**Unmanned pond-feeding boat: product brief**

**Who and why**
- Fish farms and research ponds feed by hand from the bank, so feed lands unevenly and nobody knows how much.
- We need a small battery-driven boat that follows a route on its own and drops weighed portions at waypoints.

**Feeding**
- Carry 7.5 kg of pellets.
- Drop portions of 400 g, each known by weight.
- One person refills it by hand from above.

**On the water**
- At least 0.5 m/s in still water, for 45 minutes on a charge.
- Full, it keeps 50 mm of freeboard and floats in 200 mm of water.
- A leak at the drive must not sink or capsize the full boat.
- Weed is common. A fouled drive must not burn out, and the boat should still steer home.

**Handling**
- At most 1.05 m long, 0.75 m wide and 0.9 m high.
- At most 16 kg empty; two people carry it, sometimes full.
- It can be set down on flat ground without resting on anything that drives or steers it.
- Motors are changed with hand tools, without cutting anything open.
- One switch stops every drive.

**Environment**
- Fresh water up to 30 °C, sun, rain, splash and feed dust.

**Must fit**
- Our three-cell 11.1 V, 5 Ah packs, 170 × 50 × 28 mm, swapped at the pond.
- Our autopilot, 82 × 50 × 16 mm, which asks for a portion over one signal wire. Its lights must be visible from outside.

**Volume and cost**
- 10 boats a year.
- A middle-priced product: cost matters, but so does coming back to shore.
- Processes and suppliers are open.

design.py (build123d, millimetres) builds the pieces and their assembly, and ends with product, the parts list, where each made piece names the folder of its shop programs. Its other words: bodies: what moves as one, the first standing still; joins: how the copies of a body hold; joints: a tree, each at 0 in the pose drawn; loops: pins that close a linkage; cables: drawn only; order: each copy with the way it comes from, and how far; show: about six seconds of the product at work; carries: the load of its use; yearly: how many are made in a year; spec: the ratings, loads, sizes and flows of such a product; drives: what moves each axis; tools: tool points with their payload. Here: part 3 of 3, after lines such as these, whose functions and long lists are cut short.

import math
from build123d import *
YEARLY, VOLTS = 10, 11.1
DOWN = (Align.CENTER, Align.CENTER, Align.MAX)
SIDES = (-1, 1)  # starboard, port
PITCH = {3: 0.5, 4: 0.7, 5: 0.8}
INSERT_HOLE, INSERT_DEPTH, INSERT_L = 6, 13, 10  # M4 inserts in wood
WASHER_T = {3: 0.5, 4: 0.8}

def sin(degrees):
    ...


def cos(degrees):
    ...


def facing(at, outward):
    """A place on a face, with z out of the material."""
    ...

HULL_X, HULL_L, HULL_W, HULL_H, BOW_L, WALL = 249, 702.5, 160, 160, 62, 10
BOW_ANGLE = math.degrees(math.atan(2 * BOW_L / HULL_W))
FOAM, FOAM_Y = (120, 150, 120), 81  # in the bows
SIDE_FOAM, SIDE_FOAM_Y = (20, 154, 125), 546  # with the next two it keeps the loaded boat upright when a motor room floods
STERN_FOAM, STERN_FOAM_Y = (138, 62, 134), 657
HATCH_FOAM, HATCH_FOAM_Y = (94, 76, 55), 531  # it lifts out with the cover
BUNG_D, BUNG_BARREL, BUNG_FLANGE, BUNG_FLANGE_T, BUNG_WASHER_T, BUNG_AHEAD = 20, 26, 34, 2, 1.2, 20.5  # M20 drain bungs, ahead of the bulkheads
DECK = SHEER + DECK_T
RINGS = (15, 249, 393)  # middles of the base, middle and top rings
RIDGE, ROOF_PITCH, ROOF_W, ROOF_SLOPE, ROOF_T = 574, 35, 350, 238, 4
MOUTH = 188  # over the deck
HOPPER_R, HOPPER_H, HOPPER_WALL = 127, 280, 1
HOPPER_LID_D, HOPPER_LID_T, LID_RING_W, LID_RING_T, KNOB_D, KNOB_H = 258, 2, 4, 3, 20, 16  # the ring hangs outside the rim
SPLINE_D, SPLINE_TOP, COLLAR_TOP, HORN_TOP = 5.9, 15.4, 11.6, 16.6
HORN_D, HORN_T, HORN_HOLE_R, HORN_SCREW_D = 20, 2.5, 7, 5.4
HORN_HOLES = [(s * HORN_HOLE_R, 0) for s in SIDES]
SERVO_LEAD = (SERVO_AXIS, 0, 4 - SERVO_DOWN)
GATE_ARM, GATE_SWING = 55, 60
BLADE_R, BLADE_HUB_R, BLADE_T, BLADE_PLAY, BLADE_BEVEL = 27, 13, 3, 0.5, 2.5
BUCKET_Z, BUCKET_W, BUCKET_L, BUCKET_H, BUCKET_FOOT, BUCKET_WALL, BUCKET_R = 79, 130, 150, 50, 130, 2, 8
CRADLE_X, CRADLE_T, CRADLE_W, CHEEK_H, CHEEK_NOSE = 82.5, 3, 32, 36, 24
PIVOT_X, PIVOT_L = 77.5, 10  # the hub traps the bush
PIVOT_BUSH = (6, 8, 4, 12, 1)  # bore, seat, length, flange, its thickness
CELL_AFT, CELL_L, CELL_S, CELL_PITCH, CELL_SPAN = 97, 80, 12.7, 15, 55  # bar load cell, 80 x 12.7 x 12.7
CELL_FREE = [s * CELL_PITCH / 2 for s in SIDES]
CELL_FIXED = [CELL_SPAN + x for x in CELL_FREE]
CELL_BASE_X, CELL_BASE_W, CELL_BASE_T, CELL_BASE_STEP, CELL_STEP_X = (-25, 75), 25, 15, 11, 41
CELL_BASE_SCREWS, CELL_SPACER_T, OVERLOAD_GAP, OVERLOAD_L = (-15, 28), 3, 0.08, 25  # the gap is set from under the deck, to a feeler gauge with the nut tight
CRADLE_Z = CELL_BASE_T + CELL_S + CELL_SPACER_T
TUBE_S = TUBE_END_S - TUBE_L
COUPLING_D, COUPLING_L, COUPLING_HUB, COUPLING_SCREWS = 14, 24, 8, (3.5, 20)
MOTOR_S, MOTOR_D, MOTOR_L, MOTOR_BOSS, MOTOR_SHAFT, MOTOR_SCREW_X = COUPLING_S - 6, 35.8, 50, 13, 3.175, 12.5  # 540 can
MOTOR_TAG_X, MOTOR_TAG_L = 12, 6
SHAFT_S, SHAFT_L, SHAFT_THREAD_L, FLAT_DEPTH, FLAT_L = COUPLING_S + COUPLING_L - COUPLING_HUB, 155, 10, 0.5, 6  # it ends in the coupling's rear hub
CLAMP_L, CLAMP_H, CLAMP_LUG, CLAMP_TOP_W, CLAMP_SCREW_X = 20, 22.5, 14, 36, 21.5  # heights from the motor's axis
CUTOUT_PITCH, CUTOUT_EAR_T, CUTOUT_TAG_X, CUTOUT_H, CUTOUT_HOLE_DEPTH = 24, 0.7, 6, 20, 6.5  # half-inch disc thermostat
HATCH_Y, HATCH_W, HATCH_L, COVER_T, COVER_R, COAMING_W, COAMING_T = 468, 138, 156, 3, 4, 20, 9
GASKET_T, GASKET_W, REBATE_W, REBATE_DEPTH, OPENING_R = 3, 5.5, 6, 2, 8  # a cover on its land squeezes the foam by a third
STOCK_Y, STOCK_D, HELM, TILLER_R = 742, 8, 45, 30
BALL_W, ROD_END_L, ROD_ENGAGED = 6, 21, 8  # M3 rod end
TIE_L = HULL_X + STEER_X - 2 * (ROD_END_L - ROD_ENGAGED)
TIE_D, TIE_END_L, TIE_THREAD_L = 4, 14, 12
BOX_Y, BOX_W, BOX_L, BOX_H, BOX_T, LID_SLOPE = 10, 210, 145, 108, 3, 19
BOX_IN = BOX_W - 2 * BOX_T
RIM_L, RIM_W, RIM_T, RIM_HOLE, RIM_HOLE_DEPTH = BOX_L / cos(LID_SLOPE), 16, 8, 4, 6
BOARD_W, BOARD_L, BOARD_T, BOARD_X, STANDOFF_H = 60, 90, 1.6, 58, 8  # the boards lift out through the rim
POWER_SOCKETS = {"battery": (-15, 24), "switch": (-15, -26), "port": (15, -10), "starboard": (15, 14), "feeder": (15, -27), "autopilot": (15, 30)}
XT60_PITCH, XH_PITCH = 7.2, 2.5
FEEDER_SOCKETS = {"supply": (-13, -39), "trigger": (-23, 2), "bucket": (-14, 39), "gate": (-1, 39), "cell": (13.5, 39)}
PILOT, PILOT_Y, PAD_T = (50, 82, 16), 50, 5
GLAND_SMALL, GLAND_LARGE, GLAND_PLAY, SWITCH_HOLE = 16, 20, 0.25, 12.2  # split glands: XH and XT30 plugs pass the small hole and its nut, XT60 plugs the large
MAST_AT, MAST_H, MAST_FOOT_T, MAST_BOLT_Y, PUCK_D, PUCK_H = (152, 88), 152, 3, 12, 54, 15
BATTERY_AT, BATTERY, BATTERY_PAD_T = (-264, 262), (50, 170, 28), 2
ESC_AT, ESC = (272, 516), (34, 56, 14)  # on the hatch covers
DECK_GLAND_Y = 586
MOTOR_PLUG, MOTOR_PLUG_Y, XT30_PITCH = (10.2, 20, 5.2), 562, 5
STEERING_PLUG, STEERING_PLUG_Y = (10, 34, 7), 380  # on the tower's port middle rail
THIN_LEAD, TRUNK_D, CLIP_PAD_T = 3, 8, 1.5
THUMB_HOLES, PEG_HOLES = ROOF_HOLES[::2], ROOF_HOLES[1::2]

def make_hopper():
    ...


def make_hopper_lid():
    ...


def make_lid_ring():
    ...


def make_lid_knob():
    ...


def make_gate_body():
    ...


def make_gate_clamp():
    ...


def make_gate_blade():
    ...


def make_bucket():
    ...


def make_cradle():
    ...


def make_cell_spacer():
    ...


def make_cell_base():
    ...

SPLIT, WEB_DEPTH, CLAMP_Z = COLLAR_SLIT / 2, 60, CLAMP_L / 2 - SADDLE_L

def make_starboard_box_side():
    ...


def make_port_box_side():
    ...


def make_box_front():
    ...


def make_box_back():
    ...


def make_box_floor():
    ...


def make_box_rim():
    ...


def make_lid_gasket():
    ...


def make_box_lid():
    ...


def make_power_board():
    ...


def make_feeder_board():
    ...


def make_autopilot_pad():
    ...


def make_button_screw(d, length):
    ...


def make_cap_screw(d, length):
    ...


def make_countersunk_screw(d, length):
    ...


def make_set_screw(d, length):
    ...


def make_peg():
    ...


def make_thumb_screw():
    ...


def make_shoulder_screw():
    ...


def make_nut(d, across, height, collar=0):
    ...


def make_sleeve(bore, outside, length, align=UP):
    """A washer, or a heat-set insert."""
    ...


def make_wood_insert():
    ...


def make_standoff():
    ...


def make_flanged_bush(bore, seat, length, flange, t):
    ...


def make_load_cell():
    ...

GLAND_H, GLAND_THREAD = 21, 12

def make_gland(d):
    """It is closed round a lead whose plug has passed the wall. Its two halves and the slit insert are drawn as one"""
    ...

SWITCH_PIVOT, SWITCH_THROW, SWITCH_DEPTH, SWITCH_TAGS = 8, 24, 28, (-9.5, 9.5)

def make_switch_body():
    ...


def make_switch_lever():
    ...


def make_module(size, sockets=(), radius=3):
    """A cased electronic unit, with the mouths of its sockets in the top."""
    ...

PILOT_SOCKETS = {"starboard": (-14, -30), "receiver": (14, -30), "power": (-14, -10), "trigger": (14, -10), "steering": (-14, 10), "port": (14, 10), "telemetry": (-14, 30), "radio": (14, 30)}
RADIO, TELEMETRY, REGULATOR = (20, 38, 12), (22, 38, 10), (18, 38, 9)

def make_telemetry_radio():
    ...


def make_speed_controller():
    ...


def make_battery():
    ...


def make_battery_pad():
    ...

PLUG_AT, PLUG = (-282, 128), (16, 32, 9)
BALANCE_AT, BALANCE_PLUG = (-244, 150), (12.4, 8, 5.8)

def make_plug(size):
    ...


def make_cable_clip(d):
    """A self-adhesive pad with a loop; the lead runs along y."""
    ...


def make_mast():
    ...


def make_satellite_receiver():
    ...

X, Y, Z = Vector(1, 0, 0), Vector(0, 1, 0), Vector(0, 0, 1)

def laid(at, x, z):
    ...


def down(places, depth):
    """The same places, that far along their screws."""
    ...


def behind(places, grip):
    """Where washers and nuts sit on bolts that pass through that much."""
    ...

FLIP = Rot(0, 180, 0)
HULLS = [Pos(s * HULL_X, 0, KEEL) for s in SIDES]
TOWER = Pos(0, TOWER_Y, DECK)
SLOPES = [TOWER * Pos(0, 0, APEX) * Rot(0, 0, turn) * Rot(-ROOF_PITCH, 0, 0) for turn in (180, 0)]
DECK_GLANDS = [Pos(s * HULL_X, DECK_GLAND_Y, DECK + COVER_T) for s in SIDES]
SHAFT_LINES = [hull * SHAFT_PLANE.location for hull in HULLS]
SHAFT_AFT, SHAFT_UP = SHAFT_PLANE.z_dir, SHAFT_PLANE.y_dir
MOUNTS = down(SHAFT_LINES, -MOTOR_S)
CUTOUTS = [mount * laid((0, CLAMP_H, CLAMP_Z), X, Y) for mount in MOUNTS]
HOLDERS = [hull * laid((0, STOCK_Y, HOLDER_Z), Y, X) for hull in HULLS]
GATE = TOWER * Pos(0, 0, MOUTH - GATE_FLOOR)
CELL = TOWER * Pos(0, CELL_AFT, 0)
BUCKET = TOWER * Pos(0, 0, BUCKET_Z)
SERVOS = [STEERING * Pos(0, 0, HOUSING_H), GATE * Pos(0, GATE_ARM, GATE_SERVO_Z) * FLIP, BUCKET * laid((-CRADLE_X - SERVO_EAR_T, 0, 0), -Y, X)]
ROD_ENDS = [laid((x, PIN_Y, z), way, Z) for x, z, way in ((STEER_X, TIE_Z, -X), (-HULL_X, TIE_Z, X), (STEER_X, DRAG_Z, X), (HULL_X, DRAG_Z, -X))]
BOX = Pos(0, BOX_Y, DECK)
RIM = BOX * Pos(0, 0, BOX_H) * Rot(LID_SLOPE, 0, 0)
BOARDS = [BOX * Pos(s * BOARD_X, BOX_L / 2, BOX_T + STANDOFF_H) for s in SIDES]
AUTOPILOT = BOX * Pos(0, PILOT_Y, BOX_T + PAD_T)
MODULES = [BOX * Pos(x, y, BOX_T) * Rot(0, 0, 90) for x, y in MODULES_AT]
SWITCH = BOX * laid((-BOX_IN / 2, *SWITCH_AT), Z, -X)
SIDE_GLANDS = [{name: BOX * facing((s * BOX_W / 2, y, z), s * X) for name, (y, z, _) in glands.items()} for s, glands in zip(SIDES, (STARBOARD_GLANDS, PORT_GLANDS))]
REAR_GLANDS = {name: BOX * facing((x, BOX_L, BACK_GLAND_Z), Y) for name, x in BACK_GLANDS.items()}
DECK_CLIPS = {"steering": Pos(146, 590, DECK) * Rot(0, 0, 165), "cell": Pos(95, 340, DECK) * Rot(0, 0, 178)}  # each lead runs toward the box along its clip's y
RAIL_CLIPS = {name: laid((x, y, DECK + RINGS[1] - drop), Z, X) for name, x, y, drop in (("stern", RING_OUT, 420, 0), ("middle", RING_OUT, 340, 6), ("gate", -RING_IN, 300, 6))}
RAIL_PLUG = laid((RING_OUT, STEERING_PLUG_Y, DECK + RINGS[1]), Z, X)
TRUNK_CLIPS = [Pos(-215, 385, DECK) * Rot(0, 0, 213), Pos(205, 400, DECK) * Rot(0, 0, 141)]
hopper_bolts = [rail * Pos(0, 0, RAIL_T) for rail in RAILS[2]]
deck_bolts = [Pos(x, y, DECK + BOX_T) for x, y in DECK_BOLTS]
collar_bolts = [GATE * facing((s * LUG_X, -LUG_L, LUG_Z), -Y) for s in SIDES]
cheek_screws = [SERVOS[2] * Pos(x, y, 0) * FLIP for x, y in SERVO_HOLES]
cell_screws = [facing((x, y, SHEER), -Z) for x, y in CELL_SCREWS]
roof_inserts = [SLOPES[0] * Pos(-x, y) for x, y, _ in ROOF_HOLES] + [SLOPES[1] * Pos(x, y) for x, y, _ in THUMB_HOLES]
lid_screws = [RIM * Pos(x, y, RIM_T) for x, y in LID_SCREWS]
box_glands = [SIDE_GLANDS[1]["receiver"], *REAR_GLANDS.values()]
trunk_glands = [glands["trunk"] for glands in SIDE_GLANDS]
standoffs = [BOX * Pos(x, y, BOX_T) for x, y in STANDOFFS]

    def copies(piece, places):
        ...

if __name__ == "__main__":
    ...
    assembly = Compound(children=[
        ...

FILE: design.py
        *copies(make_wood_insert(), roof_inserts),  # Roof insert
        *copies(make_peg(), [SLOPES[1] * Pos(x, y, -INSERT_DEPTH) for x, y, _ in PEG_HOLES]),  # Roof peg
        *copies(make_thumb_screw(), [SLOPES[1] * Pos(hole) for hole in THUMB_HOLES]),  # Thumb screw

        TOWER * Pos(0, 0, MOUTH) * make_hopper(),  # Hopper-1
        *copies(make_button_screw(4, 20), down(hopper_bolts, -WASHER_T[4])),  # Hopper bolt
        TOWER * Pos(0, 0, MOUTH + HOPPER_H) * make_hopper_lid(),  # Hopper lid-1
        TOWER * Pos(0, 0, MOUTH + HOPPER_H - LID_RING_T) * make_lid_ring(),  # Lid ring-1
        TOWER * Pos(0, 0, MOUTH + HOPPER_H + HOPPER_LID_T) * make_lid_knob(),  # Lid knob-1
        GATE * make_gate_body(),  # Gate body-1
        GATE * make_gate_clamp(),  # Gate clamp-1
        *copies(make_cap_screw(4, 30), collar_bolts),  # Collar bolt
        GATE * Pos(0, GATE_ARM, -BLADE_PLAY - BLADE_T) * make_gate_blade(),  # Gate blade-1
        *copies(make_button_screw(3, 6), [SERVOS[1] * Pos(x, y, HORN_TOP + BLADE_T) for x, y in HORN_HOLES]),  # Gate screw

        CELL * make_cell_base(),  # Cell base-1
        *copies(make_sleeve(4.3, 9, WASHER_T[4]), cell_screws),  # Base washer
        *copies(make_button_screw(4, 16), down(cell_screws[:2], -WASHER_T[4])),  # Base screw
        CELL * Pos(0, 0, CELL_BASE_T - OVERLOAD_GAP - OVERLOAD_L) * FLIP * make_set_screw(4, OVERLOAD_L),  # Overload screw-1
        cell_screws[2] * Pos(0, 0, WASHER_T[4]) * make_nut(4, 7, 2),  # Overload nut-1
        CELL * Pos(0, 0, CELL_BASE_T) * make_load_cell(),  # Load cell-1
        *copies(make_countersunk_screw(5, 25), [CELL * Pos(x, 0, 0) * FLIP for x in CELL_FIXED]),  # Cell screw
        CELL * Pos(0, 0, CRADLE_Z - CELL_SPACER_T) * make_cell_spacer(),  # Cell spacer-1
        TOWER * Pos(0, 0, CRADLE_Z) * make_cradle(),  # Cradle-1
        *copies(make_cap_screw(4, 16), [CELL * Pos(x, 0, CRADLE_Z + CRADLE_T) for x in CELL_FREE]),  # Cradle screw
        *copies(make_sleeve(3.2, 7, WASHER_T[3]), cheek_screws),  # Cheek washer
        *copies(make_button_screw(3, 8), down(cheek_screws, -WASHER_T[3])),  # Cheek screw
        BUCKET * facing((CRADLE_X - CRADLE_T, 0, 0), -X) * make_flanged_bush(*PIVOT_BUSH),  # Bucket bush-1
        BUCKET * make_bucket(),  # Bucket-1
        BUCKET * facing((PIVOT_X, 0, 0), X) * make_sleeve(5, 6, 7, DOWN),  # Pivot insert-1
        BUCKET * facing((PIVOT_X, 0, 0), X) * make_shoulder_screw(),  # Bucket pivot-1
        *copies(make_button_screw(3, 8), [BUCKET * facing((BUCKET_WALL - BUCKET_W / 2, y, 0), X) for y, _ in HORN_HOLES]),  # Bucket screw

        BOX * make_box_floor(),  # Box floor-1
        BOX * make_box_front(),  # Box front-1
        BOX * Pos(0, BOX_L - BOX_T, 0) * make_box_back(),  # Box back-1
        BOX * laid((-BOX_W / 2, 0, 0), Y, X) * make_starboard_box_side(),  # Starboard box side-1
        BOX * laid((BOX_IN / 2, 0, 0), Y, X) * make_port_box_side(),  # Port box side-1
        RIM * make_box_rim(),  # Box rim-1
        *copies(make_sleeve(3, 4, 4, DOWN), lid_screws),  # Rim insert
        RIM * Pos(0, 0, RIM_T - REBATE_DEPTH) * make_lid_gasket(),  # Lid gasket-1
        RIM * Pos(0, 0, RIM_T) * make_box_lid(),  # Box lid-1
        *copies(make_button_screw(3, 8), down(lid_screws, -BOX_T)),  # Lid screw
        *copies(make_button_screw(4, 16), deck_bolts),  # Deck bolt
        *copies(make_standoff(), standoffs),  # Standoff
        *copies(make_countersunk_screw(3, 6), behind(standoffs, BOX_T)),  # Standoff screw
        *copies(make_button_screw(3, 6), down(standoffs, -STANDOFF_H - BOARD_T)),  # Board screw
        BOARDS[0] * make_power_board(),  # Power board-1
        BOARDS[1] * make_feeder_board(),  # Feeder board-1
        AUTOPILOT * Pos(0, 0, -PAD_T) * make_autopilot_pad(),  # Autopilot pad-1
        AUTOPILOT * make_module(PILOT, PILOT_SOCKETS.values(), 8),  # Autopilot-1
        MODULES[0] * make_module(REGULATOR, [(0, -12), (0, 12)]),  # Power module-1
        MODULES[1] * make_telemetry_radio(),  # Telemetry radio-1
        MODULES[2] * make_module(RADIO, [(0, -12)]),  # Radio receiver-1
        SWITCH * make_switch_body(),  # Main switch-1
        SWITCH * make_switch_lever(),  # Switch lever-1
        SWITCH * Pos(0, 0, BOX_T) * make_nut(12, 14, 2.5),  # Switch nut-1
        *copies(make_gland(GLAND_SMALL), box_glands),  # Gland
        *copies(make_nut(GLAND_SMALL, 22, 5), behind(box_glands, BOX_T)),  # Gland nut
        *copies(make_gland(GLAND_LARGE), trunk_glands),  # Trunk gland
        SIDE_GLANDS[0]["battery"] * make_gland(GLAND_LARGE),  # Battery gland-1
        *copies(make_nut(GLAND_LARGE, 26, 5), behind([*trunk_glands, SIDE_GLANDS[0]["battery"]], BOX_T)),  # Trunk gland nut
        *copies(make_gland(GLAND_SMALL), DECK_GLANDS),  # Deck gland
        *copies(make_nut(GLAND_SMALL, 22, 5), behind(DECK_GLANDS, COVER_T)),  # Deck gland nut
        *copies(make_cable_clip(THIN_LEAD), [*DECK_CLIPS.values(), *RAIL_CLIPS.values()]),  # Lead clip
        *copies(make_cable_clip(TRUNK_D), TRUNK_CLIPS),  # Trunk clip

        Pos(*MAST_AT, DECK) * make_mast(),  # Mast-1
        Pos(*MAST_AT, DECK + MAST_H) * make_satellite_receiver(),  # Satellite receiver-1
        Pos(*BATTERY_AT, DECK) * make_battery_pad(),  # Battery pad-1
        Pos(*BATTERY_AT, DECK + BATTERY_PAD_T) * make_battery(),  # Battery-1
        Pos(*PLUG_AT, DECK) * make_plug(PLUG),  # Battery plug-1
        Pos(*BALANCE_AT, DECK) * make_plug(BALANCE_PLUG),  # Balance plug-1

        *copies(make_plug(MOTOR_PLUG), [Pos(s * ESC_AT[0], MOTOR_PLUG_Y, DECK + COVER_T) for s in SIDES]),  # Motor plug
        *copies(make_speed_controller(), [Pos(s * ESC_AT[0], ESC_AT[1], DECK + COVER_T) for s in SIDES]),  # Speed controller
        RAIL_PLUG * make_plug(STEERING_PLUG),  # Steering plug-1
    ])

# ---------------------------------------------------------------- product

BLACK, DECK_GREY, WHITE, ORANGE = "#17181a paint", "#38393f paint", "#f1efe6 paint", "#dc8f62 paint"
SMOKED, NYLON, ANODISED, STAINLESS, BLACK_STEEL = "#1b1d2b plastic", "#1c1d20 plastic", "#1c1d20 anodised", "stainless steel", "blackened stainless steel"
MADE = {
    ("plywood", DECK_GREY): ["Deck"],
    ("plywood", BLACK): ["Hull bottom", "Outer side", "Starboard inner side", "Port inner side", "Bow panel", "Transom", "Bulkhead", "Coaming", "Gable"],
    ("cedar", WHITE): ["Side band", "Bow band"],
    ("plywood", ORANGE): ["Front roof panel", "Rear roof panel"],
    ("cedar", BLACK): ["Post", "Base rail", "Rail", "Top rail", "Top side rail", "Upright", "Deck batten", "Plate bearer"],
    ("teak", BLACK): ["Cross beam"],
    ("foam", "black foam"): ["Hatch gasket", "Lid gasket", "Autopilot pad"],
    ("ASA", "#38393f plastic"): ["Hatch cover", "Starboard stern plate", "Port stern plate", "Servo plate", "Box floor"],
    ("acrylic", SMOKED): ["Box front", "Box back", "Starboard box side", "Port box side", "Box lid"],
    ("ASA", SMOKED): ["Box rim"],
    ("acrylic", "clear"): ["Hopper lid", "Lid ring", "Lid knob"],
    ("PA12", NYLON): ["Chute", "Gate body", "Gate clamp", "Bucket", "Tiller", "Servo housing"],
    ("PA12", BLACK): ["Skeg"],
    ("acetal (POM)", "white plastic"): ["Gate blade"],
    ("aluminium 6061-T6", ANODISED): ["Blade holder", "Cell base", "Motor mount", "Motor clamp"],
    ("aluminium 5052-H32", ANODISED): ["Rudder bracket", "Rudder blade", "Cradle", "Cell spacer"],
    ("brass C360", "brass"): ["Stern tube", "Drive dog"],
    ("stainless steel 316", STAINLESS): ["Propeller shaft", "Rudder stock", "Tie rod"],
    ("FR4", "green"): ["Power board", "Feeder board"],
}
STANDARD = {
    STAINLESS: {
        "Beam bolt": "ISO7380 M4x35", "Bracket bolt": "ISO7380 M4x16", "Blade screw": "ISO7380 M4x10", "Base screw": "ISO7380 M4x16", "Cheek screw": "ISO7380 M3x8",
        "Cut-out screw": "ISO7380 M3x5", "Upright bolt": "ISO7380 M3x30", "Gable bolt": "ISO7380 M3x30", "Gate screw": "ISO7380 M3x6", "Bucket screw": "ISO7380 M3x8",
        "Board screw": "ISO7380 M3x6", "Deck bolt": "ISO7380 M4x16", "Tower bolt": "ISO4762 M4x65", "Collar bolt": "ISO4762 M4x30", "Cradle screw": "ISO4762 M4x16",
        "Tiller bolt": "ISO4762 M3x16", "Arm bolt": "ISO4762 M3x22", "Cell screw": "ISO10642 M5x25", "Standoff screw": "ISO10642 M3x6",
        "Coupling screw": "ISO4026 M3x5", "Dog screw": "ISO4026 M3x4", "Holder screw": "ISO4026 M4x5", "Overload screw": "ISO4026 M4x25", "Cross bolt": "ISO7380 M3x25",
        "Mount screw": "ISO4762 M3x22", "Housing screw": "TAPPING 3.5x16", "Servo screw": "TAPPING 3.5x13", "Drag link": "ROD M3x30", "Roof peg": "ISO2338 6x18",
        **dict.fromkeys(("M4 washer", "Base washer", "Thrust washer"), "ISO7089 M4"), **dict.fromkeys(("M3 washer", "M3 head washer", "Link washer", "Tiller washer", "Cheek washer"), "ISO7089 M3"),
        **dict.fromkeys(("M4 locknut", "Propeller nut"), "ISO10511 M4"), **dict.fromkeys(("M3 locknut", "Link nut", "Tiller nut"), "ISO10511 M3"), "Jam nut": "ISO4035 M3", "Overload nut": "ISO4035 M4"},
    BLACK_STEEL: {"Hatch screw": "ISO7380 M4x12", "Servo plate screw": "ISO7380 M4x16", "Hopper bolt": "ISO7380 M4x20", "M4 head washer": "ISO7089 M4", "Lid screw": "ISO7380 M3x8", "Rail screw": "WOOD 3x30"},
    ORANGE: {"Roof screw": "ISO10642 M4x12"},  # the heads are touched in with the roof's paint
    "brass": {"Rim insert": "INSERT M3x4", "Pivot insert": "INSERT M5x7"},
}


def thread(d, start, end, male=False, pitch=None):
    return {"male": male, "d": d, "pitch": pitch or PITCH[d], "from": list(start), "to": list(end)}


def along_z(d, start, end, places=((0, 0),), **more):
    return [thread(d, (x, y, start), (x, y, end), **more) for x, y in places]


def unit(name, material, finish, grams, threads=()):
    return {"bought": name, "material": material, "finish": finish, "grams": grams, **({"threads": threads} if threads else {})}


SERVO = "hobby servo standard 60 g, digital, 270 deg, 2 N m, waterproof, with aluminium horn"
MOTOR = "small brushed DC motor 540, slow winding, 12 V, 6000 rpm, stall 0.2 N m at 11 A"
ROD_END = "female rod end M3, right-hand, bore 3, stainless"
BUNG = "boat drain bung M20 x 1.5 with flanged socket, nylon"
TOGGLE = "toggle switch M12, on-off, SPST, 30 A 12 V, sealed"
UNITS = {
    **{name: unit("expanded polystyrene block {} x {} x {}, 25 g a litre".format(*size), "expanded polystyrene foam", "white foam", round(25e-6 * math.prod(size)))
       for name, size in (("Flotation block", FOAM), ("Side foam", SIDE_FOAM), ("Stern foam", STERN_FOAM), ("Hatch foam", HATCH_FOAM))},
    "Band nail": unit("brass nail 1.6 x 15, round head 3.2", "brass", "brass", 0.3),
    "Seam tape": unit("woven glass tape 25 mm, 175 g/m2, laid in epoxy", "glass fibre and epoxy", BLACK, 22),
    "Bung socket": unit(BUNG, "pa6", "black plastic", 3, along_z(BUNG_D, 0, WALL, pitch=1.5)),
    "Drain bung": unit(BUNG, "pa6", "black plastic", 6, along_z(BUNG_D, 0, -WALL, male=True, pitch=1.5)),
    "Bung washer": unit("flat sealing washer 20 x 27 x 1.5, EPDM", "rubber EPDM", "black rubber", 0.4),  # drawn squeezed by a fifth
    "Breather": unit("membrane breather plug M12 x 1.5, nylon, IP68", "pa6", "black plastic", 2),
    "Tee nut": unit("tee nut M4 x 8, four prongs, stainless", "stainless steel 304", STAINLESS, 2, along_z(4, -6.9, 1.1)),
    "Seal circlip": unit("bore circlip DIN 472 12 x 1, groove 12.5 x 1.1, stainless", "stainless spring steel 301", STAINLESS, 0.4) | {"flexible": True},
    "Thermal cut-out": unit("bimetal disc thermostat, 55 C, opens when hot, 10 A", "phenolic", "black plastic", 6),
    **{name: unit("screw-in wood insert M4 x 10, 8 across its thread, flush, for a 4 mm key", "zinc alloy", "zinc", 0.7, along_z(4, -3, -INSERT_L)) for name in ("Hatch insert", "Roof insert")},
    "Thumb screw": unit("knurled thumb screw M4 x 12, low, head 16 x 3.5", "stainless steel 303", STAINLESS, 6.3, along_z(4, 0, -12, male=True)),
    "Bucket pivot": unit("shoulder screw 6 x 10, M5, ISO 7379, stainless", "stainless steel 304", STAINLESS, 5.9, along_z(5, 0, -9.5, male=True)),
    "Standoff": unit("hexagon standoff M3 x 8, female-female, 5.5 across flats, brass", "brass", "brass", 1.4, along_z(3, 0, STANDOFF_H)),
    "Shaft bush": unit("flanged plain bush 4 x 5.5 x 6, flange 9.5, plastic", "acetal (POM) with solid lubricant", "dark grey plastic", 0.15),  # acetal keeps its bore under water
    "Stock bush": unit("flanged plain bush 8 x 10 x 5.5, flange 15, plastic", "acetal (POM) with solid lubricant", "dark grey plastic", 0.37),
    "Bucket bush": unit("flanged plain bush 6 x 8 x 4, flange 12, plastic", "filled pa6 with solid lubricant", "dark grey plastic", 0.2),
    "Lip seal": unit("rotary shaft seal 4 x 12 x 6, type A, nbr", "rubber NBR", "black rubber", 1.2),
    "Motor": unit(MOTOR, "steel", "zinc steel", 158, along_z(3, 0, -4, [(s * MOTOR_SCREW_X, 0) for s in SIDES])),
    "Motor shaft": unit(MOTOR, "steel", "steel", 1),
    "Coupling": unit("flexible beam coupling 3.175 to 3, 14 x 24", "aluminium", "aluminium", 8, [thread(3, (0, COUPLING_D / 2, z), (0, MOTOR_SHAFT / 2, z)) for z in COUPLING_SCREWS]),
    "Starboard propeller": unit("model boat propeller 40 x 32, three blades, right-hand, 4 mm dog drive", "PA6-GF30", "black plastic", 3),
    "Port propeller": unit("model boat propeller 40 x 32, three blades, left-hand, 4 mm dog drive", "PA6-GF30", "black plastic", 3),
    "Servo": unit(SERVO, "pa6, glass-filled", "black plastic", 58),
    "Servo output": unit(SERVO, "brass", "brass", 2),
    "Servo arm": unit(SERVO, "aluminium", ANODISED, 4),
    "Disc horn": unit(SERVO, "aluminium", "aluminium", 3, along_z(3, HORN_TOP, HORN_TOP - HORN_T, HORN_HOLES)),
    "Rod end": unit(ROD_END, "stainless steel", STAINLESS, 4.5, [thread(3, (ROD_END_L, 0, 0), (ROD_END_L - 10, 0, 0))]),
    "Rod end ball": unit(ROD_END, "stainless steel", "chrome", 1.5),
    "Hopper": unit("water bottle 15 l, 55 mm neck, cut down to 9 l", "PET", "#565e5c plastic", 240),  # bought whole and clear, then cut and drilled by hand; the colour is the feed's
    "Load cell": unit("bar load cell 5 kg, 80 x 12.7 x 12.7, 1 mV/V, potted, IP65", "aluminium", "aluminium", 30, along_z(4, CELL_S, 0, [(x, 0) for x in CELL_FREE]) + along_z(5, 0, CELL_S, [(x, 0) for x in CELL_FIXED])),
    "Autopilot": unit("Pixhawk autopilot with gyroscope, accelerometer and compass, 5 V 2 W", "ABS", "black plastic", 38),
    "Power module": unit("autopilot power module, 12 V to 5.3 V 3 A, with voltage sensing", "FR4", "blue plastic", 17),
    "Telemetry radio": unit("telemetry radio 433 MHz 100 mW with whip aerial, 5 V", "ABS", "black plastic", 25),
    "Radio receiver": unit("hand-radio receiver 2.4 GHz, 5 V", "ABS", "black plastic", 15),
    "Satellite receiver": unit("satellite receiver M8N with compass, 5 V", "ABS", "black plastic", 32),
    "Mast": unit("satellite receiver mast 150 mm", "aluminium", ANODISED, 24),
    "Main switch": unit(TOGGLE, "thermoset plastic", "black plastic", 21, along_z(12, 0, 12, male=True, pitch=1)),
    "Switch lever": unit(TOGGLE, "brass", "#c8281e plastic", 5),
    "Switch nut": unit("panel nut M12 x 1", "brass", "nickel plated", 1, along_z(12, 0, 2.5, pitch=1)),
    **{name: unit(f"split cable gland M{d} x 1.5 for leads with plugs, long thread, nylon, IP65, slit insert {insert}", "pa6", "black plastic", grams, along_z(d, 0, -GLAND_THREAD, male=True, pitch=1.5))
       for name, d, insert, grams in (("Gland", GLAND_SMALL, "3 mm", 6), ("Deck gland", GLAND_SMALL, "2 x 3 mm", 6), ("Trunk gland", GLAND_LARGE, "8 mm", 9), ("Battery gland", GLAND_LARGE, "2 x 4 mm", 9))},
    **{name: unit(f"gland locknut M{d} x 1.5, nylon", "pa6", "black plastic", 2, along_z(d, 0, 5, pitch=1.5)) for name, d in (("Gland nut", GLAND_SMALL), ("Deck gland nut", GLAND_SMALL), ("Trunk gland nut", GLAND_LARGE))},
    "Lead clip": unit("self-adhesive cable clip 3 mm, nylon", "pa6", "black plastic", 0.3),
    "Trunk clip": unit("self-adhesive cable clip 8 mm, nylon", "pa6", "black plastic", 0.5),
    "Battery": unit("lithium polymer battery pack 3S 11.1 V 5 Ah, with protection board and thermistor", "lithium polymer", "#e9dfe4 plastic", 420),
    "Battery pad": unit("self-adhesive hook-and-loop pad 42 x 140", "pa6", "black fabric", 5),
    "Battery plug": unit("XT60 plug and socket, 60 A", "pa6", "#efe6c8 plastic", 7),
    "Balance plug": unit("JST XH 4-way plug of the pack's balance lead", "pa6", "white plastic", 0.4),
    "Motor plug": unit("XT30 plug and socket, 15 A", "pa6", "#efe6c8 plastic", 2),
    "Steering plug": unit("servo plug and socket, 3-way, waterproof, 5 A", "pa6", "black plastic", 2),
    "Speed controller": unit("waterproof brushed speed controller 12 V 40 A, reversing, limited to 4 A, 6 V 3 A servo supply", "aluminium", "#2a2622 plastic", 45),
}
PLANNED = {
    "Propeller shaft": along_z(4, SHAFT_L, SHAFT_L - SHAFT_THREAD_L, male=True),
    "Tie rod": along_z(3, 0, TIE_THREAD_L, male=True) + along_z(3, TIE_L, TIE_L - TIE_THREAD_L, male=True),
}
pieces = {name: {"folder": name.lower().replace(" ", "_"), "material": material, "finish": finish} for (material, finish), names in MADE.items() for name in names}
pieces |= {name: {"bought": size, "finish": finish, **({} if finish == "brass" else {"material": STAINLESS})} for finish, sizes in STANDARD.items() for name, size in sizes.items()} | UNITS
for piece, threads in PLANNED.items():
    pieces[piece]["threads"] = threads


def run(name, first, last=None):
    """The copies of a piece from first to last."""
    return [f"{name}-{k}" for k in range(first, (last or first) + 1)]


def pair(name, k):
    """The two copies of a piece on hull k: 1 starboard, 2 port."""
    return run(name, 2 * k - 1, 2 * k)


def put(copies, way, travel):
    return {"put": [copies] if isinstance(copies, str) else copies, "from": list(way), "travel": travel}


def slid(copies, *moves):
    return {"put": [copies], "path": [list(move) for move in moves]}


def group(name, first, *steps):
    return {"group": name, "steps": [{"put": [first] if isinstance(first, str) else first}, *steps]}


def nuts(size, first, last, way):
    return [put(run(f"{size} washer", first, last), way, 12), put(run(f"{size} locknut", first, last), way, 10)]


HANDS = {1: "Starboard", 2: "Port"}
WAYS = [-Y, X, Y, -X]  # out of the tower's four faces
SIDE_RAILS = [["Base rail-1", "Rail-3", "Top rail-1"], ["Rail-1", "Rail-4", "Top side rail-1"], ["Base rail-2", "Rail-5", "Top rail-2"], ["Rail-2", "Rail-6", "Top side rail-2"]]
LID_WAY = Vector(0, -sin(LID_SLOPE), cos(LID_SLOPE))
ROOF_WAYS = [Vector(0, s * sin(ROOF_PITCH), cos(ROOF_PITCH)) for s in SIDES]
BOW_WAYS = [Vector(s * sin(BOW_ANGLE), -cos(BOW_ANGLE), 0) for s in SIDES]


def hull_steps(k):
    out, hand, aft, up = SIDES[k - 1] * X, HANDS[k], SHAFT_AFT, SHAFT_UP
    return [
        group(f"stern tube {k}", f"Stern tube-{k}", put(f"Shaft bush-{2 * k - 1}", -aft, 18), put(f"Shaft bush-{2 * k}", aft, 8), put(f"Lip seal-{k}", -aft, 11), put(f"Seal circlip-{k}", -aft, 5)),
        group(f"bracket {k}", f"Rudder bracket-{k}", put(f"Stock bush-{2 * k - 1}", Z, 7), put(f"Stock bush-{2 * k}", -Z, 7)),
        group(f"clamp {k}", f"Motor clamp-{k}", put(f"Thermal cut-out-{k}", up, 10), put(pair("Cut-out screw", k), up, 22)),
        group(f"hatch {k}", f"Hatch cover-{k}", put(f"Deck gland-{k}", Z, 15), put(f"Deck gland nut-{k}", -Z, 12), put(f"Hatch foam-{k}", -Z, 10)),
        group(f"hull {k}", f"Hull bottom-{k}", put(f"Skeg-{k}", -Z, 40), put(f"Motor mount-{k}", Z, 45), put(f"@stern tube {k}", -aft, 190), put(pair("Bung socket", k), -Z, 12),
              put(pair("Bulkhead", k), Z, 20), put(f"Transom-{k}", Y, 20), put(run("Tee nut", 4 * k - 3, 4 * k), -Y, 10), put(f"Outer side-{k}", out, 20), put(f"{hand} inner side-1", -out, 20),
              *[put(panel, way, 20) for panel, way in zip(pair("Bow panel", k), BOW_WAYS)], {"put": [f"Seam tape-{k}"], "in_place": "wound"},
              put(pair("Breather", k), -out, 12), put(pair("Bung washer", k), -Z, 5), put(pair("Drain bung", k), -Z, 12), put(f"Flotation block-{k}", Z, 160),
              put(f"@bracket {k}", Y, 10), put(run("Bracket bolt", 4 * k - 3, 4 * k), Y, 18),
              put(f"Propeller shaft-{k}", aft, 130), put(f"Thrust washer-{k}", aft, 32), put(f"Drive dog-{k}", aft, 32), put(f"Dog screw-{k}", up, 5), put(f"{hand} propeller-1", aft, 24), put(f"Propeller nut-{k}", aft, 10),
              slid(f"Coupling-{k}", -10 * aft, 170 * up), put(f"Coupling screw-{2 * k}", up, 16)),
        group(f"rudder {k}", f"Blade holder-{k}", put(f"Rudder blade-{k}", X, 12), put(pair("Blade screw", k), X, 12)),
    ]


def motor_steps(k):
    """Through the hatch, as when a motor is changed."""
    return [{"put": [f"Motor-{k}", f"Motor shaft-{k}"], "path": [list(-9 * SHAFT_AFT), list(170 * SHAFT_UP)]}, put(f"@clamp {k}", SHAFT_UP, 150), put(pair("Mount screw", k), SHAFT_UP, 25), put(f"Coupling screw-{2 * k - 1}", SHAFT_UP, 16)]


def rod_end(k):
    return [f"Rod end-{k}", f"Rod end ball-{k}"]


order = [
    *hull_steps(1), *hull_steps(2),
    group("deck", "Deck-1", put(run("Coaming", 1, 2), -Z, 10), put(run("Plate bearer", 1, 4), Z, 10), put(run("Hatch insert", 1, 24), Z, 12), put("Chute-1", Z, 35), put("Deck batten-1", -Z, 10), put("Lead clip-2", Z, 10)),
    group("steering servo", "Port stern plate-1", put("Servo plate-1", Z, 10), put("Servo housing-1", Z, 10), put(run("Housing screw", 1, 2), -Z, 18), put(["Servo-1", "Servo output-1", "Servo arm-1"], Y, 55), put(run("Servo screw", 1, 4), Z, 15)),
    group("tie rod", "Tie rod-1", put("Jam nut-1", X, 12), put("Jam nut-2", -X, 12), put(rod_end(1), X, 10), put(rod_end(2), -X, 10)),
    group("drag link", "Drag link-1", put("Jam nut-3", -X, 12), put("Jam nut-4", X, 12), put(rod_end(3), -X, 10), put(rod_end(4), X, 10)),
    group("bucket", "Bucket-1", put("Pivot insert-1", X, 10)),
    group("scale", "Cell base-1", put("Load cell-1", Z, 10), put(run("Cell screw", 1, 2), -Z, 27), put("Cell spacer-1", Z, 10), put("Cradle-1", Z, 10),
          put(run("Cradle screw", 1, 2), Z, 18), put("Bucket bush-1", -X, 6), put("@bucket", Z, 50), put(["Servo-3", "Servo output-3", "Disc horn-2"], -X, 20),
          put(run("Cheek washer", 1, 4), -X, 30), put(run("Cheek screw", 1, 4), -X, 30), put("Bucket pivot-1", X, 20), put(run("Bucket screw", 1, 2), X, 10)),
    group("gate", "Gate body-1", put("Gate blade-1", Y, 70), put(["Servo-2", "Servo output-2", "Disc horn-1"], Z, 20), put(run("Servo screw", 5, 8), Z, 15), put(run("Gate screw", 1, 2), -Z, 8)),
    group("hopper", "Hopper-1", put("@gate", Y, 70), put("Gate clamp-1", -Y, 35), put(run("Collar bolt", 1, 2), -Y, 32), *nuts("M4", 23, 24, Y)),
    group("hopper lid", "Hopper lid-1", put("Lid ring-1", -Z, 10), put("Lid knob-1", Z, 10)),
    *[group(f"gable {k}", f"Gable-{k}", put(pair("Roof insert", k), ROOF_WAYS[0], 12), put([f"Roof insert-{k + 4}", f"Roof peg-{k}"], ROOF_WAYS[1], 15), put(pair("Upright", k), SIDES[k - 1] * X, 10),
            put(pair("M3 head washer", k + 4), SIDES[k - 1] * X, 5), put(pair("Gable bolt", k), SIDES[k - 1] * X, 32), *nuts("M3", 2 * k + 7, 2 * k + 8, -SIDES[k - 1] * X)) for k in HANDS],
    group("tower", "Post-1", put(SIDE_RAILS[0], -Y, 15), put("Post-4", Y, 15), put(run("Rail screw", 1, 6), -Y, 32),
          put(SIDE_RAILS[1], X, 15), put("Post-2", -X, 15), put(run("Rail screw", 7, 12), X, 32), put(SIDE_RAILS[2], Y, 15), put("Post-3", -Y, 15), put(run("Rail screw", 13, 18), Y, 32),
          put(SIDE_RAILS[3], -X, 15), put(run("Rail screw", 19, 24), -X, 32), put("Lead clip-5", X, 10)),
    group("rim", "Box rim-1", put(run("Rim insert", 1, 8), LID_WAY, 8), put("Lid gasket-1", LID_WAY, 10)),
    group("box", "Box floor-1", put(run("Standoff", 1, 8), Z, 10), put(run("Standoff screw", 1, 8), -Z, 8), put("Box front-1", -Y, 10), put("Box back-1", Y, 10), put("Starboard box side-1", -X, 10), put("Port box side-1", X, 10),
          put("Autopilot pad-1", Z, 165), put("Autopilot-1", Z, 165), put(["Power module-1", "Telemetry radio-1", "Radio receiver-1"], Z, 165),
          put(["Trunk gland-1", "Battery gland-1"], -X, 15), put(["Trunk gland nut-1", "Trunk gland nut-3"], X, 12), put(["Gland-1", "Trunk gland-2"], X, 15), put(["Gland nut-1", "Trunk gland nut-2"], -X, 12),
          put(run("Gland", 2, 5), Y, 15), put(run("Gland nut", 2, 5), -Y, 12), put(["Main switch-1", "Switch lever-1"], X, 32), put("Switch nut-1", -X, 30), put("@rim", LID_WAY, 10)),
    {"put": ["@hull 1"]}, put(run("Cross beam", 1, 2), Z, 25), put("@hull 2", -Z, 25), put(run("M4 head washer", 1, 8), -Y, 5), put(run("Beam bolt", 1, 8), -Y, 42), *nuts("M4", 1, 8, Y),
    put(run("Side foam", 1, 4), Z, 140), put(run("Stern foam", 1, 2), Z, 140), put("@deck", Z, 35), put("Side band-1", -X, 10), put("Side band-2", X, 10), put(["Bow band-1", "Bow band-3"], -Y, 15), put(["Bow band-2", "Bow band-4"], -Y, 15),
    *[put(f"Band nail-{k}", way, 17) for k, way in enumerate(BOW_WAYS, 1)],
    put(["@rudder 1"], Y, 30), put(["@rudder 2"], Y, 30), put(run("Rudder stock", 1, 2), Z, 65), put(run("Holder screw", 1, 4), X, 8),
    put("Starboard stern plate-1", Z, 45), put("@steering servo", Z, 45), put(run("Hatch screw", 17, 20), Z, 14), put(run("Servo plate screw", 1, 4), Z, 18),
    put(run("Tiller", 1, 2), Z, 35), put(run("Tiller washer", 1, 2), Y, 5), put(run("Cross bolt", 1, 2), Y, 27), put(run("Tiller washer", 3, 4), -Y, 8), put(run("Tiller nut", 1, 2), -Y, 8),
    put(run("Link washer", 1, 2), Z, 5), put("@tie rod", Z, 10), put([*run("Tiller bolt", 1, 2), "Arm bolt-1"], Z, 27), put(run("Link washer", 3, 4), -Z, 16), put("@drag link", -Z, 18), put(run("Link nut", 1, 3), -Z, 10),
    *motor_steps(1), *motor_steps(2), put(run("Hatch gasket", 1, 2), Z, 10), put(["@hatch 1"], Z, 90), put(["@hatch 2"], Z, 90), put(run("Hatch screw", 1, 16), Z, 14),
    put("@scale", Z, 20), put(run("Base washer", 1, 3), -Z, 5), put(run("Base screw", 1, 2), -Z, 18), put("Overload screw-1", -Z, 27), put("Overload nut-1", -Z, 8),
    put("@tower", Z, 120), put(run("M4 head washer", 9, 12), -Z, 5), put(run("Tower bolt", 1, 4), -Z, 67), *nuts("M4", 9, 12, Z),
    put("@hopper", Z, 400), *[step for k, way in enumerate(WAYS) for step in (put(f"M4 head washer-{k + 13}", way, 5), put(f"Hopper bolt-{k + 1}", way, 22), *nuts("M4", 13 + k, 13 + k, -way))],
    *[step for k, way in ((1, -X), (2, X)) for step in (put(f"@gable {k}", way, 40), put(run("M3 head washer", 4 * k - 3, 4 * k), way, 5), put(run("Upright bolt", 4 * k - 3, 4 * k), way, 32), *nuts("M3", 4 * k - 3, 4 * k, -way))],
    put("Front roof panel-1", ROOF_WAYS[0], 10), put(run("Roof screw", 1, 4), ROOF_WAYS[0], 14), slid("@hopper lid", 4 * Z, 280 * Y), put("Rear roof panel-1", ROOF_WAYS[1], 10), put(run("Thumb screw", 1, 2), ROOF_WAYS[1], 14),
    put("@box", -Y, 60), put("Mast-1", Z, 10), put(run("Deck bolt", 1, 4), Z, 175), put(run("Deck bolt", 5, 6), Z, 18), *nuts("M4", 17, 22, -Z), put("Satellite receiver-1", Z, 10),
    put(["Power board-1", "Feeder board-1"], Z, 165), put(run("Board screw", 1, 8), Z, 165), put("Box lid-1", LID_WAY, 10), put(run("Lid screw", 1, 8), LID_WAY, 12),
    put([*run("Speed controller", 1, 2), *run("Motor plug", 1, 2), "Battery pad-1", "Battery plug-1", "Balance plug-1", "Lead clip-1", *run("Trunk clip", 1, 2)], Z, 10), put([*run("Lead clip", 3, 4), "Steering plug-1"], X, 10), put("Battery-1", Z, 10),
]


def joined(how, one, others):
    return [[one, other, how] for other in ([others] if isinstance(others, str) else others)]


def hull_joins(k):
    sides, bows, cross = [f"Outer side-{k}", f"{HANDS[k]} inner side-1"], pair("Bow panel", k), [f"Transom-{k}", *pair("Bulkhead", k)]
    hand = sides if k == 1 else sides[::-1]
    return [
        *joined("glue", f"Hull bottom-{k}", sides + bows + cross + [f"{name}-{k}" for name in ("Flotation block", "Stern foam", "Skeg", "Motor mount", "Seam tape")] + pair("Side foam", k) + pair("Bung socket", k)),
        *joined("glue", sides[0], cross + [f"Side band-{k}"]), *joined("glue", sides[1], cross + pair("Breather", k)),
        *joined("glue", "Deck-1", sides + bows + cross + [f"Coaming-{k}", f"Hatch gasket-{k}", *pair("Plate bearer", k)]), [*bows, "glue"], *[[bow, side, "glue"] for bow, side in zip(bows, hand)],
        *[[bow, band, "glue"] for bow, band in zip(bows, pair("Bow band", k))], [f"Stern tube-{k}", f"Skeg-{k}", "glue"], [f"Motor mount-{k}", f"Stern tube-{k}", "glue"],
        [f"Motor clamp-{k}", f"Motor-{k}", "clamp"], [f"Hatch cover-{k}", f"Hatch foam-{k}", "glue"], [f"Gable-{k}", f"Roof peg-{k}", "glue"],
        *joined("press", f"Transom-{k}", run("Tee nut", 4 * k - 3, 4 * k)),  # driven in on their prongs
        *[join for beam in (1, 2) for join in joined("glue", f"Cross beam-{beam}", [sides[1], cross[beam]])],
        *joined("press", f"Stern tube-{k}", pair("Shaft bush", k) + [f"Lip seal-{k}"]), *joined("press", f"Rudder bracket-{k}", pair("Stock bush", k)),  # sold oversize for their seats, and drawn as pressed in
        *joined("glue", f"Coaming-{k}", run("Hatch insert", 8 * k - 7, 8 * k)), *joined("glue", f"Gable-{k}", [*pair("Roof insert", k), f"Roof insert-{k + 4}"]),  # screwed in, wet with epoxy
        *[join for bearer in (2 * k - 1, 2 * k) for join in joined("glue", f"Plate bearer-{bearer}", pair("Hatch insert", bearer + 8))],  # likewise
        [f"Rudder bracket-{k}", f"Transom-{k}", "glue"],  # bedded in sealant, with its bolts
    ]


BOX_WALLS = ["Box front-1", "Box back-1", "Starboard box side-1", "Port box side-1"]
joins = [
    *hull_joins(1), *hull_joins(2), *joined("glue", "Deck-1", ["Chute-1", "Deck batten-1", *run("Cross beam", 1, 2)]), ["Port stern plate-1", "Servo plate-1", "glue"],
    *[[rail, f"Post-{post}", "glue"] for k, rails in enumerate(SIDE_RAILS) for rail in rails for post in (k + 1, (k - 1) % 4 + 1)],
    *joined("glue", "Hopper lid-1", ["Lid ring-1", "Lid knob-1"]), ["Hopper lid-1", "Hopper-1", "rests"],
    *joined("glue", "Box floor-1", BOX_WALLS), *joined("glue", "Box rim-1", BOX_WALLS + ["Lid gasket-1"]), *[[end, side, "glue"] for end in BOX_WALLS[:2] for side in BOX_WALLS[2:]],
    ["Box floor-1", "Deck-1", "glue"],  # bedded in sealant, which also shuts its screw holes
    ["Cradle-1", "Bucket bush-1", "press"],  # sold oversize for its seat, and drawn as pressed in
    ["Bucket-1", "Pivot insert-1", "press"], *joined("press", "Box rim-1", run("Rim insert", 1, 8)),  # knurled, and melted in
    *joined("glue", "Deck-1", ["Battery pad-1", *run("Lead clip", 1, 2), *run("Trunk clip", 1, 2)]), *joined("glue", "Rail-4", run("Lead clip", 3, 4)), ["Rail-6", "Lead clip-5", "glue"],
    *joined("glue", "Box floor-1", ["Autopilot pad-1", "Power module-1", "Telemetry radio-1", "Radio receiver-1"]), ["Autopilot-1", "Autopilot pad-1", "glue"],  # double-sided tape, which peels off
    *[[f"Hatch cover-{k}", f"Speed controller-{k}", "glue"] for k in HANDS], ["Rail-4", "Steering plug-1", "glue"], ["Satellite receiver-1", "Mast-1", "glue"],  # double-sided tape, which peels off
    ["Battery-1", "Battery pad-1", "glue"],  # hook and loop: the pack pulls off for charging
    *[[plug, "Deck-1", "rests"] for plug in ("Battery plug-1", "Balance plug-1")], *[[f"Motor plug-{k}", f"Hatch cover-{k}", "rests"] for k in HANDS],  # their leads keep them there, and a pair's two halves are drawn as one
]


def point(place, *local):
    return [round(v, 2) for v in (place * Pos(*local)).position]


def hinge(name, on, at, axis, **more):
    return {"name": name, "type": "hinge", "on": on, "moves": name, "at": list(at), "axis": list(axis), **more}


def cable(d, finish, *stations):
    """A station is a point, or a point and the way that the cable runs there."""
    stations = [(Vector(s[0]), Vector(s[1])) if len(s) == 2 else (Vector(s), None) for s in map(tuple, stations)]
    ways = [way if way is not None else (at - stations[k - 1][0]).normalized() + (stations[k + 1][0] - at).normalized() for k, (at, way) in enumerate(stations)]
    return {"d": d, "finish": finish, "through": [["boat", [round(v, 2) for v in at], [round(v, 3) for v in way.normalized()]] for (at, _), way in zip(stations, ways)]}


def deck(x, y, height):
    return (x, y, DECK + height)


def inward(gland, shift=(0, 0, 0)):
    return [((gland * Pos(0, 0, z)).position + shift, -gland.z_axis.direction) for z in (GLAND_H, -GLAND_THREAD)]


def socket(place, x, y, z):
    return (point(place, x, y, z), -Z)


def power(name, pin=0):
    return socket(BOARDS[0], POWER_SOCKETS[name][0], POWER_SOCKETS[name][1] + pin * XT60_PITCH / 2, BOARD_T)


def feeder(name):
    return socket(BOARDS[1], *FEEDER_SOCKETS[name], BOARD_T)


def pilot(name):
    return socket(AUTOPILOT, *PILOT_SOCKETS[name], PILOT[2] - 3)


def jumper(start, end, finish="black rubber", d=2.5, pin=0):
    """An arch from one socket in the box to another."""
    a, b = (Vector(at) + pin * XH_PITCH / 2 * X for at, _ in (start, end))
    top = max(a.Z, b.Z) + 10 + 2 * pin
    across = Vector(b.X - a.X, b.Y - a.Y, 0)
    apex = Vector((a.X + b.X) / 2, (a.Y + b.Y) / 2, top + across.length / 2) + Z.cross(across.normalized()) * 2 * pin
    return cable(d, finish, (a, Z), ((a.X, a.Y, top), Z), (apex, across), ((b.X, b.Y, top), -Z), (b, -Z))


def lead(servo, way):
    return (point(servo, *SERVO_LEAD), way)


RED, BLACK_LEAD = "#c8281e rubber", "black rubber"
TRUNK_WAYS = [[(-264, 444, 8), (-176, 310, 8), (-164, 230, 28), (-162, 166, 62)], [(260, 444, 8), (166, 330, 10), (162, 232, 48), (162, 156, 102)]]
TRUNK_INSIDE = [[(-58, 118, 66), (-44, 99, 36)], [(45, 112, 110), (-4, 84, 100), (-39, 74, 58)]]
SIGNAL_INSIDE = [[(-52, 112, 92), (-26, 55, 98)], [(60, 126, 126), (36, 108, 132), (26, 88, 120), (22, 72, 70)]]
BIGHT = [(8, 594, 128), (24, 610, 94), (38, 604, 62), (40, 576, 52)]  # of a motor's lead, in its hull
SUPPLY_JUMPERS = [(power("feeder"), feeder("supply")), (power("autopilot"), socket(MODULES[0], 0, 12, REGULATOR[2] - 3)), (socket(MODULES[0], 0, -12, REGULATOR[2] - 3), pilot("power"))]


def clipped(clip, d=THIN_LEAD):
    return (point(clip, 0, 0, CLIP_PAD_T + d / 2 + 0.5), clip.y_axis.direction)


def trunk(k):
    start, (first, *rest) = deck(SIDES[k] * ESC_AT[0], ESC_AT[1] - ESC[1] / 2, COVER_T + ESC[2] / 2), [deck(*p) for p in TRUNK_WAYS[k]]
    return [(start, -Y), first, clipped(TRUNK_CLIPS[k], TRUNK_D), *rest, *inward(SIDE_GLANDS[k]["trunk"])]


def battery_leads(pin, finish, climb, inside):
    x, across = PLUG_AT[0] + pin * XT60_PITCH / 2, PLUG[2] / 2
    return [cable(4, finish, (deck(x + 8, BATTERY_AT[1] - BATTERY[1] / 2, 16), -Y), (deck(x, PLUG_AT[1] + PLUG[1] / 2, across), -Y)),
            cable(4, finish, (deck(x, PLUG_AT[1] - PLUG[1] / 2, across), -Y), *[deck(*p) for p in climb], *inward(SIDE_GLANDS[0]["battery"], (0, 0, 2.2 * pin)), *[deck(*p) for p in inside], power("battery", pin))]


def motor_leads(k, pin, finish):
    """From the controller to the plug, and on to the motor in a bight that lets the cover be laid aside. The red lead (pin 1) goes by way of the cut-out."""
    s, aside, mount, cutout = SIDES[k], 2 * pin, MOUNTS[k], CUTOUTS[k]
    plug_x, half, level, tag = s * (ESC_AT[0] + pin * XT30_PITCH / 2), MOTOR_PLUG[1] / 2, COVER_T + MOTOR_PLUG[2] / 2, -MOTOR_L - MOTOR_TAG_L
    gland_top, bend = COVER_T + GLAND_H, abs(plug_x - s * HULL_X) / 2
    to_plug = cable(3, finish, (deck(plug_x, ESC_AT[1] + ESC[1] / 2, level), Y), (deck(plug_x, MOTOR_PLUG_Y - half, level), Y))
    onward = [(deck(plug_x, MOTOR_PLUG_Y + half, level), Y), *[(deck(plug_x, DECK_GLAND_Y + aside, height), Z) for height in (level + 13, gland_top)],
              (deck(plug_x - s * bend, DECK_GLAND_Y + aside, gland_top + bend), -s * X), *inward(DECK_GLANDS[k], (0, aside, 0)), *[point(HULLS[k], -pin * x, y, z) for x, y, z in BIGHT]]
    terminal = (point(mount, pin * MOTOR_TAG_X, 0, tag), SHAFT_AFT)
    if pin < 0:
        return [to_plug, cable(3, finish, *onward, (point(mount, -MOTOR_TAG_X - 24, 0, tag), -SHAFT_AFT), (point(mount, -MOTOR_TAG_X - 12, 0, tag - 12), -X), terminal)]
    tabs = [(point(cutout, t * CUTOUT_TAG_X, 0, CUTOUT_H), t * SHAFT_UP) for t in SIDES]
    arch = CLAMP_H + CUTOUT_H + 13
    return [to_plug, cable(3, finish, *onward, (point(mount, 28, 36, 2), SHAFT_UP + 0.4 * X), (point(mount, 4, arch, CLAMP_Z + 11), X - SHAFT_AFT), tabs[0]),
            cable(3, finish, tabs[1], (point(mount, CUTOUT_TAG_X, arch, CLAMP_Z - 13), -SHAFT_AFT), (point(mount, MOTOR_TAG_X, 12, tag - 12), -SHAFT_UP), terminal)]


# Supply and signals
# 11.1 V, 25 A: battery, XT60 plug, 4 mm leads, power board's fuse, main switch. The switch cuts every drive.
#   2 x 4 A: XT60 sockets, 8 mm trunks, speed controllers, XT30 plugs, 3 mm leads, thermal cut-outs, motors. The throttle wires run inside the trunks' sheaths, and on to the autopilot.
#     At full throttle a propeller takes 0.028 N m at 4700 rpm, which is 1.8 A and 6 W of heat, 3.5 W of it in the winding; the controller's limit is the drive's peak.
#     The autopilot holds the motors to 11.1 V (88% throttle on a charged pack). Saddle, foot and fin lose 1 W a kelvin under way and 0.6 at rest: the can runs 6 K over the pond.
#     With weed on the propeller, 4 A make 17.5 W and the can 60 C at most in a pond of 30 C; the cut-out opens at 55 C, as it does if a motor is run ashore.
#   2 A: feeder board. 1 A: power module.
# 5.3 V, 3 A from the power module: autopilot, which supplies and reads satellite receiver, telemetry radio and radio receiver.
# 6 V, 3 A from the port speed controller, by the autopilot's servo rail: steering servo (2.6 A stalled), on the thin lead over the tower. The starboard controller's 6 V wire is left open.
# 5 V, 3 A from the feeder board's step-down converter: gate and bucket servos, in turn (2 A stalled), pulsed by the Arduino's D9 and D10.
# 5 V, 0.1 A from the Arduino's regulator: HX711 and load cell. The autopilot's relay output triggers the Arduino's D2, by a JST PH plug; the two-way JST XH plugs all carry 12 V.
cables = [
    *battery_leads(1, RED, [(-258, 82, 3), (-212, 68, 3), (-170, 78, 14), (-163, 90, 66), (-168, 106, 112), (-156, 126, 127)], [(-70, 126, 106), (-72, 113, 55)]),
    *battery_leads(-1, BLACK_LEAD, [(-264, 76, 3), (-212, 60, 3), (-160, 66, 10), (-150, 82, 52), (-152, 102, 96), (-146, 124, 116)], [(-74, 120, 102), (-73, 103, 50)]),
    cable(3, BLACK_LEAD, (deck(BALANCE_AT[0] - 4, BATTERY_AT[1] - BATTERY[1] / 2, 12), -Y), (deck(BALANCE_AT[0], BALANCE_AT[1] + BALANCE_PLUG[1] / 2, BALANCE_PLUG[2] / 2), -Y)),
    *[cable(4, RED, (point(SWITCH, tag, 0, -SWITCH_DEPTH), X), deck(-54 + 3 * pin, 42 + 2 * pin, 52 + 10 * pin), power("switch", pin)) for pin, tag in zip(SIDES, SWITCH_TAGS)],
    *[cable(TRUNK_D, BLACK_LEAD, *trunk(k), *[deck(*p) for p in TRUNK_INSIDE[k]], power(name)) for k, name in enumerate(("starboard", "port"))],
    *[cable(2.5, BLACK_LEAD, *trunk(k), *[deck(*p) for p in SIGNAL_INSIDE[k]], pilot(name)) for k, name in enumerate(("starboard", "port"))],
    *[part for k in range(2) for pin, finish in zip(SIDES, (BLACK_LEAD, RED)) for part in motor_leads(k, pin, finish)],
    cable(3, BLACK_LEAD, lead(SERVOS[0], -X), (deck(170, STOCK_Y, 24.8), -X), (deck(152, 722, 22), -Y), deck(153, 650, 8), clipped(DECK_CLIPS["steering"]), deck(140, 555, 14), deck(143, 530, 70), deck(145, 500, 160), deck(145, 462, 235),
          clipped(RAIL_CLIPS["stern"]), (point(RAIL_PLUG, 0, -STEERING_PLUG[1] / 2, STEERING_PLUG[2] / 2), -Y)),
    cable(3, BLACK_LEAD, (point(RAIL_PLUG, 0, STEERING_PLUG[1] / 2, STEERING_PLUG[2] / 2), -Y), clipped(RAIL_CLIPS["middle"]), deck(142, 290, 233), deck(122, 245, 216), deck(50, 212, 160), *inward(REAR_GLANDS["steering"]), deck(8, 100, 122), deck(-9, 70, 104), pilot("steering")),
    cable(3, RED, lead(SERVOS[1], -X), deck(-85, 352, 232), clipped(RAIL_CLIPS["gate"]), deck(-95, 255, 220), deck(-42, 225, 160), *inward(REAR_GLANDS["gate"]), deck(2, 120, 108), deck(48, 118, 72), feeder("gate")),
    cable(3, RED, lead(SERVOS[2], -Y), deck(-124, 268, 76), deck(-150, 250, 105), deck(-135, 240, 138), deck(-80, 218, 132), *inward(REAR_GLANDS["bucket"]), deck(-38, 116, 104), deck(33, 124, 66), feeder("bucket")),
    cable(3, BLACK_LEAD, (point(CELL, CELL_SPAN / 2 + CELL_L / 2, 0, CELL_BASE_T + CELL_S / 2), X), deck(94, 392, 12), clipped(DECK_CLIPS["cell"]), deck(94, 265, 12), deck(82, 222, 65), deck(64, 204, 112),
          *inward(REAR_GLANDS["cell"]), deck(70, 122, 100), feeder("cell")),
    cable(3, BLACK_LEAD, (deck(MAST_AT[0], MAST_AT[1] - PUCK_D / 2, MAST_H + 5), -Y), deck(MAST_AT[0], 44, 135), deck(MAST_AT[0] - 3, 48, 90), *inward(SIDE_GLANDS[1]["receiver"]), deck(35, 36, 62), pilot("receiver")),
    *[jumper(start, end, finish, 1.6, pin) for start, end in SUPPLY_JUMPERS for pin, finish in zip(SIDES, (RED, BLACK_LEAD))],
    jumper(socket(MODULES[1], 0, -12, TELEMETRY[2] - 3), pilot("telemetry")),
    jumper(socket(MODULES[2], 0, -12, RADIO[2] - 3), pilot("radio")),
    jumper(pilot("trigger"), feeder("trigger")),
]

product = {
    "name": "Fish-feeding catamaran",
    "yearly": YEARLY,
    "pieces": pieces,
    "bodies": {
        "boat": ["Deck-1"],
        **{f"{hand.lower()} propeller": [f"{hand} propeller-1", *pair("Coupling screw", k), *[f"{name}-{k}" for name in ("Motor shaft", "Coupling", "Propeller shaft", "Thrust washer", "Drive dog", "Dog screw", "Propeller nut")]] for k, hand in HANDS.items()},
        **{f"{hand.lower()} rudder": [f"Rod end ball-{2 * k}", f"Link washer-{2 * k}", *pair("Blade screw", k), *pair("Holder screw", k), f"Tiller washer-{k + 2}",
                                      *[f"{name}-{k}" for name in ("Rudder stock", "Blade holder", "Rudder blade", "Tiller", "Tiller washer", "Cross bolt", "Tiller nut", "Tiller bolt", "Link nut")]] for k, hand in HANDS.items()},
        "steering": ["Servo output-1", "Servo arm-1", "Arm bolt-1", "Link nut-3", "Rod end ball-1", "Rod end ball-3", "Link washer-1", "Link washer-3"],
        "tie rod": ["Tie rod-1", *run("Rod end", 1, 2), *run("Jam nut", 1, 2)],
        "drag link": ["Drag link-1", *run("Rod end", 3, 4), *run("Jam nut", 3, 4)],
        "gate": ["Servo output-2", "Disc horn-1", "Gate blade-1", *run("Gate screw", 1, 2)],
        "bucket": ["Servo output-3", "Disc horn-2", "Bucket-1", "Pivot insert-1", "Bucket pivot-1", *run("Bucket screw", 1, 2)],
        "main switch": ["Switch lever-1"],
    },
    "joins": joins,

    "joints": [
        *[hinge(f"{hand.lower()} propeller", "boat", point(SHAFT_LINES[k - 1], 0, 0, TUBE_S), SHAFT_AFT) for k, hand in HANDS.items()],
        hinge("steering", "boat", point(SERVOS[0], 0, 0, SPLINE_TOP), Z, range=[-HELM, HELM]),
        *[hinge(f"{hand.lower()} rudder", "boat", point(HOLDERS[k - 1], 0, 0, 0), Z, range=[-HELM, HELM]) for k, hand in HANDS.items()],
        hinge("tie rod", "steering", point(ROD_ENDS[0], 0, 0, 0), Z),  # the four rod ends are ball joints that work in one plane
        hinge("drag link", "steering", point(ROD_ENDS[2], 0, 0, 0), Z),
        hinge("gate", "boat", point(SERVOS[1], 0, 0, SPLINE_TOP), Z, range=[0, GATE_SWING]),
        hinge("bucket", "boat", point(BUCKET, 0, 0, 0), X, range=[0, 180]),
        hinge("main switch", "boat", point(SWITCH, 0, 0, SWITCH_PIVOT), Y, range=[0, SWITCH_THROW], holds_by=["Main switch-1", "Switch lever-1"]),
    ],
    "loops": [
        {"between": ["tie rod", "starboard rudder"], "at": point(ROD_ENDS[1], 0, 0, 0), "axis": list(Z)},
        {"between": ["drag link", "port rudder"], "at": point(ROD_ENDS[3], 0, 0, 0), "axis": list(Z)},
    ],
    "drives": [
        *[{"joint": f"{hand.lower()} propeller", "by": [f"Motor-{k}", f"Motor shaft-{k}"], "rated": 0.03, "peak": 0.07, "speed": 27000} for k, hand in HANDS.items()],
        *[{"joint": joint, "by": [f"Servo-{k}", f"Servo output-{k}"], "rated": 0.5, "peak": 1.5, "speed": 300} for k, joint in enumerate(("steering", "gate", "bucket"), 1)],
    ],
    "tools": [{"on": "Hopper-1", "at": point(TOWER, 0, 0, RINGS[2]), "payload_kg": 7.5}, {"on": "Bucket-1", "at": point(BUCKET, 0, 0, -10), "payload_kg": 0.4}],  # the hopper's rating; its 9 l hold about 6 kg of usual pellets
    "carries": [{"on": ["Hopper-1"], "newtons": 75}],
    "cables": cables,
    "order": order,
    "show": [
        {"move": {"starboard propeller": -720, "port propeller": 720, "steering": HELM}, "seconds": 1},
        {"move": {"starboard propeller": -1800, "port propeller": 1800, "steering": -HELM}, "seconds": 1.2},
        {"move": {"starboard propeller": -2160, "port propeller": 2160, "steering": 0}, "seconds": 0.7},
        {"move": {"gate": GATE_SWING}, "seconds": 0.7},
        {"move": {"gate": 0}, "seconds": 0.6},
        {"move": {"bucket": 180}, "seconds": 1},
        {"move": {"bucket": 0}, "seconds": 0.9},
    ],
    "spec": {"size": [670, 940, 760], "grams": 12500, "volts": VOLTS},
}
